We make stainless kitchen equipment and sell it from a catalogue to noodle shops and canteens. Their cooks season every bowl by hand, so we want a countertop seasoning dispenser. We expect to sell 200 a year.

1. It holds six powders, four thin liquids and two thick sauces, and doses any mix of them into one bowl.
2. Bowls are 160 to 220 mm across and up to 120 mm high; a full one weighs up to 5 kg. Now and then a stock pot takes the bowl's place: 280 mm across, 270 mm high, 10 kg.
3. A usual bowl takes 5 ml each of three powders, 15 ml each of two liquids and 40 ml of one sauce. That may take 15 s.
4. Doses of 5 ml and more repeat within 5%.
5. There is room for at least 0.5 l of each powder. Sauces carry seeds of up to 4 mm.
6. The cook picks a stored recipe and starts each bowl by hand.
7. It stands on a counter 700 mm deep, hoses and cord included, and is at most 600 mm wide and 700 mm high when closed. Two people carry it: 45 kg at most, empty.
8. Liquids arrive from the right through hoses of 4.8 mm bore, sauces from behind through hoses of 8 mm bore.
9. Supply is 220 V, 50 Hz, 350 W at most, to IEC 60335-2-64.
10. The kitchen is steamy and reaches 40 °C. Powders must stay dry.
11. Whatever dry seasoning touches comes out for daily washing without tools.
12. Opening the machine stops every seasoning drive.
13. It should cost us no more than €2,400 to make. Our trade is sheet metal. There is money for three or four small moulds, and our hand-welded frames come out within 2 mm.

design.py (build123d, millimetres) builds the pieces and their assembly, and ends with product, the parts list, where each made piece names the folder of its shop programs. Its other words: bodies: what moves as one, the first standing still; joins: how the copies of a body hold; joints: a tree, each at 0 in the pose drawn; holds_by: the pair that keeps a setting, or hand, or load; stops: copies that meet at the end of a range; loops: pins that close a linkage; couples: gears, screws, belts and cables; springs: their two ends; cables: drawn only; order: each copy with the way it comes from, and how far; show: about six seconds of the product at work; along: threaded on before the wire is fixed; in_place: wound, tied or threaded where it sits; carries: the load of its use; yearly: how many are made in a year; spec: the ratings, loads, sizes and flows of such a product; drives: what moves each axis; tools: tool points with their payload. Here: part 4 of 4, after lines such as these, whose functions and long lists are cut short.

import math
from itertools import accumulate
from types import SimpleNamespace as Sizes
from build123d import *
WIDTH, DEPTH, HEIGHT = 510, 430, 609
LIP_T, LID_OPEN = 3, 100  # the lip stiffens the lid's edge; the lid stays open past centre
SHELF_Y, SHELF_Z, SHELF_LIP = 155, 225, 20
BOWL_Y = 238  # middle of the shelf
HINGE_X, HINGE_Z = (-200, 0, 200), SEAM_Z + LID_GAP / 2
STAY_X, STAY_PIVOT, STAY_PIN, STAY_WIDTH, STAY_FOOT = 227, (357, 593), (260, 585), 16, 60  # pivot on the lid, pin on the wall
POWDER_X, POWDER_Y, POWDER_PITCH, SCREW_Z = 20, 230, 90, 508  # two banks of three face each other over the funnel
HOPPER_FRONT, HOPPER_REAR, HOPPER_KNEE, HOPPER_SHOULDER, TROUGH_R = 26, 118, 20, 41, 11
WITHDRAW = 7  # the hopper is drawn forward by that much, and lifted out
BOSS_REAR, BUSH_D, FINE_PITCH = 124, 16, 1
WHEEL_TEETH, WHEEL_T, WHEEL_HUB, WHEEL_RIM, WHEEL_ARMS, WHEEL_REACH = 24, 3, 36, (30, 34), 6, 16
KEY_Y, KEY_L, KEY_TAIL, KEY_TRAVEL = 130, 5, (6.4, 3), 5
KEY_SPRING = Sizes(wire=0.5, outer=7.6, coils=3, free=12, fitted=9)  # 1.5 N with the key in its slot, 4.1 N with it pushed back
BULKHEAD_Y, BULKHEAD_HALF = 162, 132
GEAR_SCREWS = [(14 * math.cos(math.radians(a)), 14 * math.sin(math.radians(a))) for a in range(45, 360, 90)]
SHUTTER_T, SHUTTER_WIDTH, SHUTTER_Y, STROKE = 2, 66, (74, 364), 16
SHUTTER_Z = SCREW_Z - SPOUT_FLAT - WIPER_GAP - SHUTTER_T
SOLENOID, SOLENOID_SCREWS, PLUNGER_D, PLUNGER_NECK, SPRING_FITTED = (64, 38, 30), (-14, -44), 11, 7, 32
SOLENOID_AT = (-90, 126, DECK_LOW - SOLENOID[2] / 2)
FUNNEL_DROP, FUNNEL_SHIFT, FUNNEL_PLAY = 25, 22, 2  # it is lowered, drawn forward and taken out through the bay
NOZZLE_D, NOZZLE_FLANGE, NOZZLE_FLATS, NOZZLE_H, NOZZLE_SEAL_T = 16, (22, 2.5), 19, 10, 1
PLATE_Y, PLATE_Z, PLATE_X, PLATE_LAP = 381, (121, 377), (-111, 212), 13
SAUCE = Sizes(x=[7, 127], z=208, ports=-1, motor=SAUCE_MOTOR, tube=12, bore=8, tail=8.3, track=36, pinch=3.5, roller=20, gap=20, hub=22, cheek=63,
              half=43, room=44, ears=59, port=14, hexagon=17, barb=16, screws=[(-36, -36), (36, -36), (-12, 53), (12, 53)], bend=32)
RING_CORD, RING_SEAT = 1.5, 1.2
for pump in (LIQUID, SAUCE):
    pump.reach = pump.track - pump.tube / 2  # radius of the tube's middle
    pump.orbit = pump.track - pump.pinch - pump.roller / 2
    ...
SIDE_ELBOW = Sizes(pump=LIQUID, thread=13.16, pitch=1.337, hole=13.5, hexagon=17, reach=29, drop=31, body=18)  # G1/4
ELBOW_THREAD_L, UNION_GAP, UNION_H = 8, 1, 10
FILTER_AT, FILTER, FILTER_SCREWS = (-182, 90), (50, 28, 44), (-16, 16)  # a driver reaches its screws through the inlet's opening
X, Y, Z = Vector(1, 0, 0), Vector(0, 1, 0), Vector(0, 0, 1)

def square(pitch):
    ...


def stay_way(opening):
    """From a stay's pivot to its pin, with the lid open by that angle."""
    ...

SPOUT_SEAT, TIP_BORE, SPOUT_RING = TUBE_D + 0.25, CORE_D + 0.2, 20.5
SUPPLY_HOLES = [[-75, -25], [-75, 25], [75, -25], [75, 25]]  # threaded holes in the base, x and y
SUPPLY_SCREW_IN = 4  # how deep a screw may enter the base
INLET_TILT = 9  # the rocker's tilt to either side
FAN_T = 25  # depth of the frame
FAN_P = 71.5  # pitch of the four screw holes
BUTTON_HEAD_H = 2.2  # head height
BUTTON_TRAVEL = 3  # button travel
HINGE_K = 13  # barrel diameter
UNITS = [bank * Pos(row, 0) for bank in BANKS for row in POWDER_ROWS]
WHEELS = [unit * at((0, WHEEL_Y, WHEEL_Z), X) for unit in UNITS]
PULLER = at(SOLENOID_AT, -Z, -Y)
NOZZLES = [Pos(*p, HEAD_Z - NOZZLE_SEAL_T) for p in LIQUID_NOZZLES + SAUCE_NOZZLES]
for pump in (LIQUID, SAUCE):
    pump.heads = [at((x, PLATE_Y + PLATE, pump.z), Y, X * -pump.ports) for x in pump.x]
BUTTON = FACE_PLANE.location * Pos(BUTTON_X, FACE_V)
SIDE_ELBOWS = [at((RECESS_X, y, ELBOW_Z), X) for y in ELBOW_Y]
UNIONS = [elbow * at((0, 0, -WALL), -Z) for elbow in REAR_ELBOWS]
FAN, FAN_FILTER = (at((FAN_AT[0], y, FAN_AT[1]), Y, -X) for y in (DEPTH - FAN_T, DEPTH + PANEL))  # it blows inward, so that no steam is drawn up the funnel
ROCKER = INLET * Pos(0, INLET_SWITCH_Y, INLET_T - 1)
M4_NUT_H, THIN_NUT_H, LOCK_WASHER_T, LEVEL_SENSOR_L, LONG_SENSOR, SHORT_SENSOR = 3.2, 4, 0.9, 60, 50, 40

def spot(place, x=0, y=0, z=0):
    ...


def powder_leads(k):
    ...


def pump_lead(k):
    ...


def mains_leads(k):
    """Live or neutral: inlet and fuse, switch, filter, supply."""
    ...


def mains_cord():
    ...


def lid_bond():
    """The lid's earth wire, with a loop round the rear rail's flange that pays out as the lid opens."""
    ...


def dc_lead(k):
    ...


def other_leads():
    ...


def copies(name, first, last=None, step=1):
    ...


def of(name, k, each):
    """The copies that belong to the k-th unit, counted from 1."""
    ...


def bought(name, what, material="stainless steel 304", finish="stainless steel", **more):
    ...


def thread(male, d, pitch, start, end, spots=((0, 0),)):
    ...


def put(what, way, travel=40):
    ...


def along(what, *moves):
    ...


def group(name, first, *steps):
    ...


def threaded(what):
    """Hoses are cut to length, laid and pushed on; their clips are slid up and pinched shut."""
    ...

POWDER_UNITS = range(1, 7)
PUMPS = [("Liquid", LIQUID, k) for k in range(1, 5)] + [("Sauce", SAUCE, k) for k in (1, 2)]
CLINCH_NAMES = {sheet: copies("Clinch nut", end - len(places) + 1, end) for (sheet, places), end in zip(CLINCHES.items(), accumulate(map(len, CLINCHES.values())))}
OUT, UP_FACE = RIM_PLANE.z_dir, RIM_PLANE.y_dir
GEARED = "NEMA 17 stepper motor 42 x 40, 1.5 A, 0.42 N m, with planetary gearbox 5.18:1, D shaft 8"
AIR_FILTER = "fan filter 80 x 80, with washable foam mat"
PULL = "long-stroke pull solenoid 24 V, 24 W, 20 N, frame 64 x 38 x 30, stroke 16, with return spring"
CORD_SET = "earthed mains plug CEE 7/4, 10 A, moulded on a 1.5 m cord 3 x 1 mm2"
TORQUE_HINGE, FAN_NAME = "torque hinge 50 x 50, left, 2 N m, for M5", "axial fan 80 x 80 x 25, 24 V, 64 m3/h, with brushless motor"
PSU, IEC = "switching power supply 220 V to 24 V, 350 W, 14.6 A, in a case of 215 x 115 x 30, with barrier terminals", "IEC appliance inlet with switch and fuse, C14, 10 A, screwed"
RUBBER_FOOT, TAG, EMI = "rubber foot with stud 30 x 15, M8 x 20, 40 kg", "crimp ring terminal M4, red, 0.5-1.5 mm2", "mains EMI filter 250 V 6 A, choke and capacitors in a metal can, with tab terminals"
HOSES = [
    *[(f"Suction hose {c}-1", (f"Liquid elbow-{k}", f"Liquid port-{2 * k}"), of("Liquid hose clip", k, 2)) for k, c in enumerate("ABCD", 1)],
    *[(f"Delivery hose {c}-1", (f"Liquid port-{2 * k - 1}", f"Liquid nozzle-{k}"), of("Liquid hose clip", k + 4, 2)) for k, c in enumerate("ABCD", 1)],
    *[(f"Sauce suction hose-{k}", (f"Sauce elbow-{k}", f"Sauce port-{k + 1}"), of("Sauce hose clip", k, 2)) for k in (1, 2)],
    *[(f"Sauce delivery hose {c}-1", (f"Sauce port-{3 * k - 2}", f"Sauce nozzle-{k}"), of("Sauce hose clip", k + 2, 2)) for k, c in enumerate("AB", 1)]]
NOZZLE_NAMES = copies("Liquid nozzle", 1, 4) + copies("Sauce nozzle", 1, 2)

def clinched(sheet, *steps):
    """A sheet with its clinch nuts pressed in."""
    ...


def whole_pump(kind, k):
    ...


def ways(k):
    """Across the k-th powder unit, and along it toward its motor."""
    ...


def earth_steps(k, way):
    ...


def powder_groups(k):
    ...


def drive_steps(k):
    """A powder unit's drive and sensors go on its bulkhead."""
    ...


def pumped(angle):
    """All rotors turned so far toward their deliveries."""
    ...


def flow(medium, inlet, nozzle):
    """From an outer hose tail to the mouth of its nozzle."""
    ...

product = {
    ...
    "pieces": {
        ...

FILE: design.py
        **bought("Hinge fixed leaf", TORQUE_HINGE, "zinc die-cast", "nickel", grams=60), **bought("Hinge moving leaf", TORQUE_HINGE, "zinc die-cast", "nickel", grams=49), **bought("Hinge pin", TORQUE_HINGE, "stainless steel 303", grams=11),
        **bought("Funnel thumb screw", "knurled thumb screw M4 x 8, low form, head 16 x 3.5", "stainless steel 303", grams=6.3, threads=thread(True, 4, 0.7, 0, -8)),
        **bought("Hopper thumb screw", "knurled thumb screw M4 x 8, with collar, head 16 x 9.5", "stainless steel 303", grams=8.3, threads=thread(True, 4, 0.7, 0, -8)),
        **bought("Solenoid frame", PULL, "zinc steel", "zinc steel", grams=300, threads=thread(False, 4, 0.7, -SOLENOID[2] / 2, 5 - SOLENOID[2] / 2, [(x, 0) for x in SOLENOID_SCREWS])),
        **bought("Solenoid plunger", PULL, "stainless steel 430", "nickel", grams=62), **bought("Solenoid spring", PULL, "stainless spring steel 301", grams=2),  # wire 0.8, 8 coils, 56 free: 4.7 N shut; drawn as a sleeve
        **bought("Lip seal", "food-grade rotary lip seal 8 x 12 x 3", "silicone", "red rubber"), **bought("Spout wiper", "food-grade wiper ring with axial lip 13 x 16 x 3.3", "silicone", "white rubber"),
        **bought("Spout seal", f"ORING {SPOUT_RING}x{RING_CORD}", "silicone", "red rubber"), **bought("Drip valve", "silicone duckbill check valve 7 x 14, with flange 10.4 x 1.5", "silicone", "white rubber"),
        **bought("Tip seal", "flat gasket 7.6 x 10.4 x 1.5", "silicone", "white rubber"),  # the sauces' mouths are open, so that seeds pass; their pumps suck the last drop back
        **bought("Sauce elbow seal", "flat gasket G3/8, 8 x 15 x 1.2", "silicone", "white rubber"), **bought("Nozzle seal", "food-grade flat gasket 16 x 20 x 1.2, 80 Shore A", "rubber FKM", "black rubber"),
        **bought("Nozzle nut", "thin lock nut M16 x 1, 19 across flats", threads=thread(False, NOZZLE_D, FINE_PITCH, 0, THIN_NUT_H)),
        **bought("Powder gearbox", GEARED, "steel", "blackened steel", grams=190, threads=thread(False, 3, 0.5, 0, -7, GEAR_SCREWS)),
        **bought("Powder motor", GEARED, "laminated steel", "black paint", grams=280), **bought("Powder shaft", GEARED, "stainless steel 303", "ground steel", grams=12),
        **bought("Pulse switch", "slotted optical sensor 5 to 24 V, NPN, slot 4 mm", "PBT-GF30", "black plastic", grams=4),
        # On dry powder it reaches 0.2 to 0.4 of its range: 3 to 6
        **bought("Level sensor", "capacitive level sensor M18 x 1 x 60, non-flush, 15 mm, adjustable, 24 V, NPN", "PBT-GF30", "orange plastic", grams=28, threads=thread(True, 18, 1, 0, 2 - LEVEL_SENSOR_L)),
        **bought("Level sensor nut", "thin lock nut M18 x 1, 24 across flats", "PA6", "black plastic", threads=thread(False, 18, 1, 0, THIN_NUT_H)),
        **bought("Shelf sensor", "ultrasonic reflex barrier sensor M12 x 1 x 40, 0 to 400 mm, 24 V, NPN", "nickel brass", "nickel", grams=20, threads=thread(True, 12, 1, 0, 2 - SHORT_SENSOR)),
        **bought("Proximity switch", "inductive proximity sensor M12 x 1 x 50, 4 mm, 24 V, 200 mA", "nickel brass", "nickel", grams=22, threads=thread(True, 12, 1, 0, 2 - LONG_SENSOR)),
        **bought("Bowl sensor", "photoelectric sensor M12 x 1 x 40, with background suppression, 24 V, NPN", "PBT-GF30", "black plastic", grams=12, threads=thread(True, 12, 1, 0, 2 - SHORT_SENSOR)),
        **bought("Panel switch", "inductive proximity sensor, flat 36 x 16 x 10, 24 V, 200 mA", "PBT-GF30", "orange plastic", grams=10),
        **bought("Sensor nut", "thin lock nut M12 x 1, 17 across flats", threads=thread(False, 12, 1, 0, THIN_NUT_H)),
        **bought("Power supply", PSU, "aluminium", "aluminium", grams=730, threads=thread(False, 4, 0.7, 0, SUPPLY_SCREW_IN, SUPPLY_HOLES)),
        **bought("Supply terminals", PSU, "PA6", "black plastic", grams=30), **bought("Terminal cover", PSU, "pc", "clear", grams=2.6),
        **bought("Mains filter", EMI, "steel", "nickel", grams=80, threads=thread(False, 4, 0.7, 0, 6, [(x, 0) for x in FILTER_SCREWS])),
        **bought("Filter insulator", EMI, "PA6", "black plastic", grams=6), **bought("Filter terminal", EMI, "brass", "nickel", grams=2),
        **bought("Mains inlet", IEC, "pa6", "black plastic", grams=28), **bought("Mains rocker", IEC, "pc", "red plastic", grams=1.5),  # the T4A fuse in its drawer is left undrawn
        **bought("Cord connector", "IEC 60320 C13 plug, 10 A, on the mains cord", "pvc", "black plastic", grams=20),
        **bought("Mains plug", CORD_SET, "pvc", "black plastic", grams=149.5), **bought("Plug contacts", CORD_SET, "brass, nickel plated", "nickel", grams=7),
        **bought("Earth lock washer", "spring lock washer M4, DIN 127 B, 4.1 x 7.6 x 0.9"), **bought("Earth tag", TAG, "copper, tinned", "tin", grams=0.5), **bought("Earth tag sleeve", TAG, "pvc", "red plastic", grams=0.1),
        **bought("Fan frame", FAN_NAME, "pbt, glass-filled", "black plastic", grams=43), **bought("Fan rotor", FAN_NAME, "pbt, glass-filled", "dark grey plastic", grams=30), **bought("Fan leads", FAN_NAME, "copper wire in pvc", "red plastic", grams=0.2),
        **bought("Fan filter", AIR_FILTER, "ABS", "black plastic"), **bought("Filter mat", AIR_FILTER, "foam", "black rubber", grams=0.6),
        **bought("Deck grommet", "rubber grommet for a 30 mm hole, 30 x 24, 1.5 mm panel", "rubber", "black rubber", grams=4, flexible=True),
        **bought("Lid buffer", "self-adhesive rubber bumper 8 x 1.8", "rubber", "black rubber"),
        **bought("Floor grommet", "rubber grommet for a 20 mm hole, 20 x 15, 1 mm panel", "rubber", "black rubber", grams=1.6, flexible=True),
        **bought("Rail grommet", "rubber grommet for a 20 mm hole, 20 x 15, 1.5 mm panel", "rubber", "black rubber", grams=1.9, flexible=True),
    },
    "bodies": {
        "frame": ["Base-1"],
        "lid": ["Lid-1", "Lid lip-1", "Lid end-1", *copies("Lid lug", 1, 2), *CLINCH_NAMES["Lid lug-1"], *CLINCH_NAMES["Lid lug-2"], *copies("Stay screw", 1, 2),
                *copies("Hinge moving leaf", 1, 3), *copies("Hinge screw", 7, 12), *copies("Hinge nut", 7, 12), "Bond stud-2", "Earth lock washer-4", "Earth tag-4", "Earth tag sleeve-4", "Earth nut-4"],
        **{f"stay {k}": [f"Lid stay-{k}"] for k in (1, 2)},
        "shutter": ["Shutter-1", "Solenoid plunger-1"],
        "button": ["Start button-1"],
        "rocker": ["Mains rocker-1"],
        "fan": ["Fan rotor-1"],
        **{f"drive dog {k}": [f"{name}-{k}" for name in ("Drive dog", "Key spring", "Pulse disc", "Dog set screw", "Powder shaft")] for k in POWDER_UNITS},
        **{f"powder screw {k}": [f"{name}-{k}" for name in ("Powder screw", "Screw flight", "Screw collar")] for k in POWDER_UNITS},
        **{f"{name.lower()} {k}": [f"{name}-{k}"] for name in ("Drive key", "Stirring wheel") for k in POWDER_UNITS},
        **{f"{kind.lower()} rotor {k}": [f"{kind} rotor-{k}", f"{kind} motor shaft-{k}"] for kind, _, k in PUMPS},
    },
    "joins": [
        # TIG welded, ground and passivated; ledges, rails, brackets and weld nuts are spot welded
        *[[a, b, "weld"] for a, others in {
            "Base-1": (*copies("Foot bracket", 1, 4), "Left wall-1", "Right wall-1", "Left bay side-1", "Right bay side-1", "Plate rail-1", "Rear sill-1"),
            "Left wall-1": ("Left bay side-1", "Head floor-1", "Rim bar-1", "Deck ledge-1", "Stay bracket-1", "Rear rail-1", "Rear sill-1", "Plate rail-1"),
            "Right wall-1": ("Right bay side-1", "Head floor-1", "Rim bar-2", "Deck ledge-2", "Stay bracket-2", "Rear rail-1", "Rear sill-1", "Plate rail-1", "Recess liner-1"),
            "Left bay side-1": ("Shelf ledge-1", "Head floor-1"), "Right bay side-1": ("Shelf ledge-2", "Head floor-1"), **{f"Foot bracket-{k}": (f"Weld nut-{k}",) for k in range(1, 5)},
            "Lid-1": ("Lid lip-1", "Lid end-1", *copies("Lid lug", 1, 2)), "Lid end-1": copies("Lid lug", 1, 2), "Deck-1": copies("Hopper rail", 1, 2),
            "Splash wall-1": ("Base-1", "Plate rail-1", "Rear sill-1"), "Funnel half-1": ("Funnel half-2", "Funnel plate-1", *copies("Funnel bar", 1, 5)), "Funnel half-2": ("Funnel plate-1", *copies("Funnel bar", 1, 5)),
            **{f"Hopper rail-{k}": of("Rail pin", k, 6) for k in (1, 2)}}.items() for b in others],
        *[[nut, sheet, "press"] for sheet, nuts in CLINCH_NAMES.items() for nut in nuts],
        *[[a, b, "press"] for b, names in {
            "Rear sill-1": copies("Inlet nut", 1, 2), "Rear rail-1": [*copies("Hinge nut", 1, 6), "Bond stud-1"], "Lid end-1": [*copies("Hinge nut", 7, 12), "Bond stud-2"],
            **{f"Bulkhead-{k}": of("Pulse switch nut", k, 3) for k in (1, 2)},
            "Pump plate-1": copies("Panel switch nut", 1, 2), "Plate rail-1": ["Earth stud-1"], "Electrical tray-1": copies("Standoff", 1, 6), "Head floor-1": copies("Standoff", 7, 10)}.items() for a in names],
        *[[grommet, sheet, "snap"] for grommet, sheet in zip(("Deck grommet-1", "Floor grommet-1", "Rail grommet-1"), ("Deck-1", "Head floor-1", "Plate rail-1"))],
        ["Cord connector-1", "Mains inlet-1", "press"],  # it is plugged in, and held by its contacts
        *[[name, "Fascia-1", "glue"] for name in ("Label-1", *copies("Lid buffer", 1, 2))], ["Shelf-1", "Shelf ledge-1", "rests"], ["Shelf-1", "Shelf ledge-2", "rests"],
        *[[f"{a}-{k}", f"{b}-{k}", how] for k in POWDER_UNITS for a, b, how in (
            ("Hopper lid", "Hopper", "rests"), ("Lip seal", "Bush", "press"), ("Spout seal", "Spout", "press"), ("Spout seal", "Hopper", "press"), ("Spout wiper", "Spout", "press"),
            ("Screw flight", "Powder screw", "weld"), ("Screw collar", "Powder screw", "weld"), ("Pulse disc", "Drive dog", "weld"), ("Axle clip", "Wheel axle", "clamp"))],
        *[join for hose, ends, clips in HOSES for end, clip in zip(ends, clips) for join in ([hose, end, "press"], [clip, hose, "clamp"])],
    ],
    "joints": [
        *[joint for k, unit in enumerate(UNITS, 1) for joint in (
            {"name": f"powder {k}", "type": "hinge", "on": "frame", "moves": f"drive dog {k}", "at": list(spot(unit, y=BULKHEAD_Y)), "axis": list(-ways(k)[1])},
            {"name": f"screw {k}", "type": "hinge", "on": "frame", "moves": f"powder screw {k}", "at": list(spot(unit, y=HOPPER_REAR)), "axis": list(-ways(k)[1])},
            {"name": f"key {k}", "type": "slide", "on": f"drive dog {k}", "moves": f"drive key {k}", "at": list(spot(unit, y=KEY_Y)), "axis": list(ways(k)[1]), "range": [0, KEY_TRAVEL]},
            {"name": f"stirrer {k}", "type": "hinge", "on": "frame", "moves": f"stirring wheel {k}", "at": list(spot(WHEELS[k - 1])), "axis": list(-ways(k)[0])})],
        *[{"name": f"{kind.lower()} {k}", "type": "hinge", "on": "frame", "moves": f"{kind.lower()} rotor {k}", "at": list(spot(pump.heads[k - 1], z=pump.middle)), "axis": [0, 1, 0]} for kind, pump, k in PUMPS],
        {"name": "shutter", "type": "slide", "on": "frame", "moves": "shutter", "at": [0, POWDER_Y, SHUTTER_Z], "axis": [0, 1, 0], "range": [0, STROKE]},
        {"name": "lid", "type": "hinge", "on": "frame", "moves": "lid", "at": [0, DEPTH + HINGE_K / 2, HINGE_Z], "axis": [-1, 0, 0], "range": [0, LID_OPEN], "holds_by": ["Hinge moving leaf-1", "Hinge fixed leaf-1"]},
        *[{"name": f"stay {k}", "type": "hinge", "on": "lid", "moves": f"stay {k}", "at": [s * STAY_X, *STAY_PIVOT], "axis": [1, 0, 0]} for k, s in ((1, -1), (2, 1))],
        {"name": "start", "type": "slide", "on": "frame", "moves": "button", "at": list(spot(BUTTON, z=BUTTON_HEAD_H)), "axis": list(-OUT), "range": [0, BUTTON_TRAVEL]},
        {"name": "mains", "type": "hinge", "on": "frame", "moves": "rocker", "at": list(spot(ROCKER)), "axis": [1, 0, 0], "range": [0, 2 * INLET_TILT], "holds_by": ["Mains rocker-1", "Mains inlet-1"]},
        {"name": "fan", "type": "hinge", "on": "frame", "moves": "fan", "at": list(spot(FAN, z=FAN_T / 2)), "axis": [0, 1, 0]},
    ],
    "couples": [couple for k in POWDER_UNITS for couple in (
        {"follows": f"screw {k}", "drive": f"powder {k}", "ratio": 1, "between": [f"Powder screw-{k}", f"Drive key-{k}"]},
        {"follows": f"stirrer {k}", "drive": f"screw {k}", "ratio": 1 / WHEEL_TEETH, "between": [f"Stirring wheel-{k}", f"Screw flight-{k}"]})],
    "loops": [{"between": [f"stay {k}", "frame"], "type": "slot", "at": [s * STAY_X, *STAY_PIN], "axis": [1, 0, 0], "along": list(stay_way(0).normalized())} for k, s in ((1, -1), (2, 1))],
    "drives": [  # rated: at dosing speed, a third of the top speed, which primes and flushes
        # Powder: 0.42 N m through the gearbox's 5.18:1, at 90%, holds 1.96 N m; rated asks 0.24 N m of the motor, and peak 0.32
        *[{"joint": f"powder {k}", "by": [f"Powder gearbox-{k}", f"Powder shaft-{k}"], "rated": 1.1, "peak": 1.5, "speed": 900} for k in POWDER_UNITS],
        *[{"joint": f"liquid {k}", "by": [f"Liquid motor caps-{k}", f"Liquid motor shaft-{k}"], "rated": 0.3, "peak": 0.5, "speed": 1800} for k in range(1, 5)],
        *[{"joint": f"sauce {k}", "by": [f"Sauce motor caps-{k}", f"Sauce motor shaft-{k}"], "rated": 0.6, "peak": 1.2, "speed": 1200} for k in (1, 2)],
        {"joint": "shutter", "by": ["Solenoid frame-1", "Solenoid plunger-1"], "rated": 12, "peak": 20, "speed": 100},
        {"joint": "fan", "by": ["Fan frame-1", "Fan rotor-1"], "rated": 0.003, "peak": 0.005, "speed": 18000},
    ],
    "stops": [
        {"joint": "shutter", "at": 0, "between": ["Shutter-1", "Guide post-1"]}, {"joint": "shutter", "at": STROKE, "between": ["Shutter-1", "Guide post-2"]},
        {"joint": "lid", "at": 0, "between": ["Lid lip-1", "Rim bar-1"]}, {"joint": "lid", "at": LID_OPEN, "between": ["Lid stay-1", "Stay screw-3"]},
        *[{"joint": f"key {k}", "at": end, "between": [f"Drive key-{k}", f"Drive dog-{k}"]} for k in POWDER_UNITS for end in (0, KEY_TRAVEL)],
    ],
    "springs": [
        {"copy": "Solenoid spring-1", "from": ["frame", list(SOLENOID_AT)], "to": ["shutter", list(spot(PULLER, SPRING_FITTED))]},
        *[{"copy": f"Key spring-{k}", "from": [f"drive dog {k}", list(spot(unit, y=KEY_Y + KEY_L + KEY_SPRING.fitted))], "to": [f"drive key {k}", list(spot(unit, y=KEY_Y + KEY_L))]} for k, unit in enumerate(UNITS, 1)],
    ],
    "tools": [{"on": "Shelf-1", "at": [0, BOWL_Y, SHELF_Z], "payload_kg": 5}],
    "carries": [{"on": ["Shelf-1"], "newtons": 50}, {"on": copies("Hopper", 1, 6), "newtons": 60}],
    # Rails:
    #   220 V 50 Hz, 2 A: plug and cord, C14 inlet with its 4 A fuse and two-pole switch, filter, supply. Earth goes to a stud of its own, and from there to the supply; the lid has its own earth wire.
    #   24 V, 14.6 A: supply to the board's VH socket (1.3 mm2, 10 A fuse). A 1.1 A resetting fuse behind it feeds the screen, the fan, the sensors and the 5 V converter.
    #   24 V motor rail, 6 A at most: through relay K1, whose coil runs through the switches of lid, rear panel, back panel and funnel, so that opening any of them stops every drive.
    #     Behind the relay a MOSFET ramps the rail up at 2 A, so that the contact makes no current; it is the second cut-out too.
    #     The microcontroller reads the guards' chain, the relay's output and the rail, and locks out if contact or MOSFET fails shut.
    #     The program runs four motors together at most. There is no emergency stop: the mains switch cuts everything.
    #   5 V, 0.5 A: converter on the board, for the microcontroller, the drivers' logic and RS-485.
    # Loads:
    #   powder, liquid and sauce motors (1.5 A): a DRV8825 module with heat sink each, sockets "powder" and "pump" 1 to 6 (3 A), four cores of 0.25 mm2
    #   solenoid (1 A): MOSFET with diode, socket "solenoid", two wires; fan: MOSFET, socket "fan", two wires; it stands while powder falls
    #   level sensors, pulse switches, shutter switch, shelf and bowl sensors: three cores each, to pulled-up inputs; start button: two wires; screen: 24 V and RS-485
    #   Plugs: XH 4 motors, XH 3 inputs and button, XH 2 solenoid, PH 4 screen, KK 2 fan, VH 2 supply; a lead fits only sockets of its own kind
    "cables": [*[cable for k in range(6) for cable in powder_leads(k)], *map(pump_lead, range(6)), mains_cord(), *mains_leads(0), *mains_leads(1), dc_lead(0), dc_lead(1), lid_bond(), *other_leads()],
    "order": [
        *[group(f"bracket {k}", f"Foot bracket-{k}", put(f"Weld nut-{k}", Z, 45)) for k in range(1, 5)],
        *[clinched(f"{name}-{k}") for name in ("Deck ledge", "Stay bracket", "Lid lug") for k in (1, 2)],
        clinched("Left wall-1", put("Rim bar-1", X), put("@Deck ledge-1", X), put("@Stay bracket-1", X)),
        clinched("Right wall-1", put("Rim bar-2", -X), put("@Deck ledge-2", -X), put("@Stay bracket-2", -X), put("Recess liner-1", -X, 60)),
        clinched("Left bay side-1", put("Shelf ledge-1", X)), clinched("Right bay side-1", put("Shelf ledge-2", -X)),
        clinched("Plate rail-1", put("Earth stud-1", -Y, 15)), clinched("Head floor-1", put(copies("Standoff", 7, 8), Z, 15), put(copies("Standoff", 9, 10), -Z, 15)),
        group("sill", "Rear sill-1", put(copies("Inlet nut", 1, 2), -Y, 6)), group("rear rail", "Rear rail-1", put(copies("Hinge nut", 1, 6), -Y, 6), put("Bond stud-1", Y, 12)),
        {"put": ["Base-1"]}, *[put(f"@bracket {k}", -Z, 50) for k in range(1, 5)], put("@Plate rail-1", Z, 90), put("Splash wall-1", Z, 90), put("@Left bay side-1", Z), put("@Right bay side-1", Z), put("@Head floor-1", Z, 60),
        put("@Left wall-1", -X, 80), put("@Right wall-1", X, 80), put("@sill", Y), put("@rear rail", Y),
        put(copies("Foot", 1, 4) + copies("Foot stud", 1, 4), -Z),
        put("Floor grommet-1", Z, 10), put("Rail grommet-1", Y, 10),
        put("Panel switch-2", -Z), put(copies("Guard screw", 1, 2), -Z, 25), put("Panel switch-3", Z), put(copies("Guard screw", 3, 4), Z, 25),
        {"put": ["Mains filter-1", "Filter insulator-1", *copies("Filter terminal", 1, 2)], "path": [[0, -10, 0], [0, 0, 100], [0, 130, 0]]}, put(copies("Filter screw", 1, 2), Y, 70),
        *earth_steps(1, Y), *earth_steps(2, Y), *earth_steps(3, -Y),
        put(["Mains inlet-1", "Mains rocker-1"], Y), put(copies("Inlet screw", 1, 2), Y, 15),
        put(copies("Liquid elbow", 1, 4), X, 70), put(copies("Liquid elbow nut", 1, 4), -X, 25),
        *[along(elbow, -Y * 13.1, Z * 55, Y * 80) for elbow in copies("Sauce elbow", 1, 2)],
        *[step for k in (1, 2) for step in (group(f"union {k}", f"Sauce elbow nut-{k}", put(f"Sauce elbow seal-{k}", -Y, 10)), put(f"@union {k}", Y, 30))],
        group("back panel", "Back panel-1", put("Bowl sensor-1", Y, 50), put("Sensor nut-5", -Y, 15), put("Sensor nut-6", Y, 40)),
        along("@back panel", -Y * 330), put(copies("Back panel screw", 1, 4), -Y, 15),
        along("Shelf sensor-1", X * 9, Y * 115, -X * 50, Y * 100), along("Sensor nut-7", -X * 15, -Y * 300), along("Sensor nut-8", X * 36, Y * 115, -X * 50, Y * 100),
        group("fascia", "Fascia-1", put("Label-1", OUT, 5), put(copies("Lid buffer", 1, 2), Z, 5), put(["Touchscreen-1", "Touchscreen glass-1"], OUT, 50), put(copies("Screen clamp", 1, 2), -OUT), put(copies("Screen screw", 1, 4), -OUT, 15),
              put(["Button body-1", "Start button-1"], OUT, 50), put("Button nut-1", -OUT, 45)),
        put("@fascia", UP_FACE, 260), *[along(screw, -OUT * 30, X * (20 if k < 2 else -20), UP_FACE * 220) for k, screw in enumerate(copies("Fascia screw", 1, 4))],
        group("tray", "Electrical tray-1", put(copies("Standoff", 1, 6), -Y, 15), put(["Power supply-1", "Supply terminals-1", "Terminal cover-1"], -Y), put(copies("Supply screw", 1, 4), Y, 15), put("Controller board-1", Y, 15), put(copies("Board screw", 1, 6), Y, 15)),
        put("@tray", Y, 100), put(copies("Tray screw", 1, 4), Y, 15),
        clinched("Pump plate-1", put(copies("Panel switch nut", 1, 2), X, 6), *[put(whole_pump(kind, k), Y, 70) for kind, _, k in PUMPS], put(copies("Pump screw", 1, 24), Y),
                 put("Panel switch-1", -X, 15), put(copies("Panel switch screw", 1, 2), -X, 20)),
        along("@Pump plate-1", Z * (PLATE_LAP - 2), Y * 120), put(copies("Pump plate screw", 1, 6), Y, 15),
        *[step for k, name in enumerate(NOZZLE_NAMES, 1) for step in (group(f"nozzle {k}", name, put(f"Nozzle seal-{k}", Z, 30)), put(f"@nozzle {k}", -Z), put(f"Nozzle nut-{k}", Z, 30))],
        *[step for hose, _, clips in HOSES for step in (threaded(hose), threaded(clips))],
        *[step for k in POWDER_UNITS for step in powder_groups(k)],
        clinched("Bulkhead-1", *[step for k in (1, 2, 3) for step in drive_steps(k)], put("Proximity switch-1", Z), put("Sensor nut-1", -Z, 22), put("Sensor nut-2", Z)),
        clinched("Bulkhead-2", *[step for k in (4, 5, 6) for step in drive_steps(k)]),
        *[group(f"rail {k}", f"Hopper rail-{k}", put(of("Rail pin", k, 6), X * s, 10)) for k, s in ((1, -1), (2, 1))],
        clinched("Deck-1", put("@rail 1", Z), put("@rail 2", Z), put("Deck grommet-1", Z, 10), put("Proximity switch-2", -Z), put("Sensor nut-3", -Z, 50), put("Sensor nut-4", Z, 10),
                 put(["Solenoid frame-1", "Solenoid plunger-1", "Solenoid spring-1"], -Z), put(copies("Solenoid screw", 1, 2), Z, 12), put(copies("Guide post", 1, 2), Z, 15), put(copies("Post screw", 1, 2), Z, 20)),
        put("@Deck-1", Z, 180), put(copies("Deck screw", 1, 4), Z, 15), {"put": ["Cable tie-1"], "in_place": "tied"},
        along("@Bulkhead-1", X * 26, Z * 140), along("@Bulkhead-2", -X * 26, Z * 140), put(copies("Bulkhead screw", 1, 4), Z, 15),
        put("Shutter-1", Z, 160),
        *[along(f"@hopper {k}", -ways(k)[1] * WITHDRAW, Z * 140) for k in POWDER_UNITS], put(copies("Hopper thumb screw", 1, 6), Z, 20), put(copies("Hopper lid", 1, 6), Z, 20),
        *[step for k, seal in enumerate(copies("Drip valve", 1, 4) + copies("Tip seal", 1, 2), 1) for step in (group(f"tip {k}", f"Nozzle tip-{k}", put(seal, Z, 20)), put(f"@tip {k}", -Z, 20))],
        group("funnel", "Funnel half-1", put(copies("Funnel bar", 1, 5), X, 70), put("Funnel half-2", X, 70), put("Funnel plate-1", -Z, 15)),
        along("@funnel", -Z * FUNNEL_DROP, -Y * FUNNEL_SHIFT, -Z * 95, -Y * 340), *[along(screw, -Z * 20, -Y * 340) for screw in copies("Funnel thumb screw", 1, 2)],
        group("rear panel", "Rear panel-1", put(["Fan frame-1", "Fan rotor-1", "Fan leads-1"], -Y), put(["Fan filter-1", "Filter mat-1"], Y, 15),
              *[put(nut, Vector(-p[0], 0, p[1]).normalized(), 15) for nut, p in zip(copies("Fan nut", 1, 4), square(FAN_P))], put(copies("Fan screw", 1, 4), Y, 20)),
        group("lid end", "Lid end-1", put(copies("Hinge nut", 7, 12), -Y, 6), put("Bond stud-2", Y, 12)),
        group("lid", "Lid-1", put("Lid lip-1", OUT), put("@lid end", Y), put("@Lid lug-1", -Z), put("@Lid lug-2", -Z), *earth_steps(4, -Y),
              put(copies("Lid stay", 1, 2), -Z), put("Stay screw-1", X, 15), put("Stay screw-2", -X, 15)),
        put("@lid", Z, 70), *[put([f"Hinge fixed leaf-{k}", f"Hinge moving leaf-{k}", f"Hinge pin-{k}"], Y) for k in (1, 2, 3)], put(copies("Hinge screw", 1, 12), Y, 15),
        *[along(f"Stay screw-{k}", X * 14 * s, Y * 125, -Z * 55, Y * 80) for k, s in ((3, 1), (4, -1))],  # they go in from above, with the lid raised
        put("@rear panel", Y), put(copies("Rear panel screw", 1, 8), Y, 15),
        along("Shelf-1", Z * 21, -Y * 330),
        put("Cord connector-1", Y), put(["Mains plug-1", "Plug contacts-1"], Y),
    ],
    "show": [
        {"move": {"mains": 2 * INLET_TILT}, "seconds": 0.2}, {"move": {"start": BUTTON_TRAVEL}, "seconds": 0.3}, {"move": {"start": 0, "shutter": STROKE}, "seconds": 0.4},
        {"move": {f"powder {k}": 1080 for k in POWDER_UNITS}, "seconds": 1.5, "steady": True}, {"move": {"shutter": 0}, "seconds": 0.3},
        {"move": {**pumped(720), "fan": 2880}, "seconds": 1.5, "steady": True}, {"move": pumped(660), "seconds": 0.3},  # then back a little, against drips
        {"move": {"lid": LID_OPEN}, "seconds": 1.2}, {"move": {"lid": 0}, "seconds": 1}, {"move": {"mains": 0}, "seconds": 0.2},
    ],
    "spec": {
        "size": [WIDTH, None, HEIGHT], "grams": 33000, "volts": 220, "watts": 350,
        "flows": [*[flow("liquid seasoning", spot(elbow, 0, 1 - SIDE_ELBOW.drop, SIDE_ELBOW.reach), nozzle) for elbow, nozzle in zip(SIDE_ELBOWS, NOZZLES)],
                  *[flow("sauce", spot(union, z=UNION_H + SAUCE.barb - 1), nozzle) for union, nozzle in zip(UNIONS, NOZZLES[4:])]],
    },
}
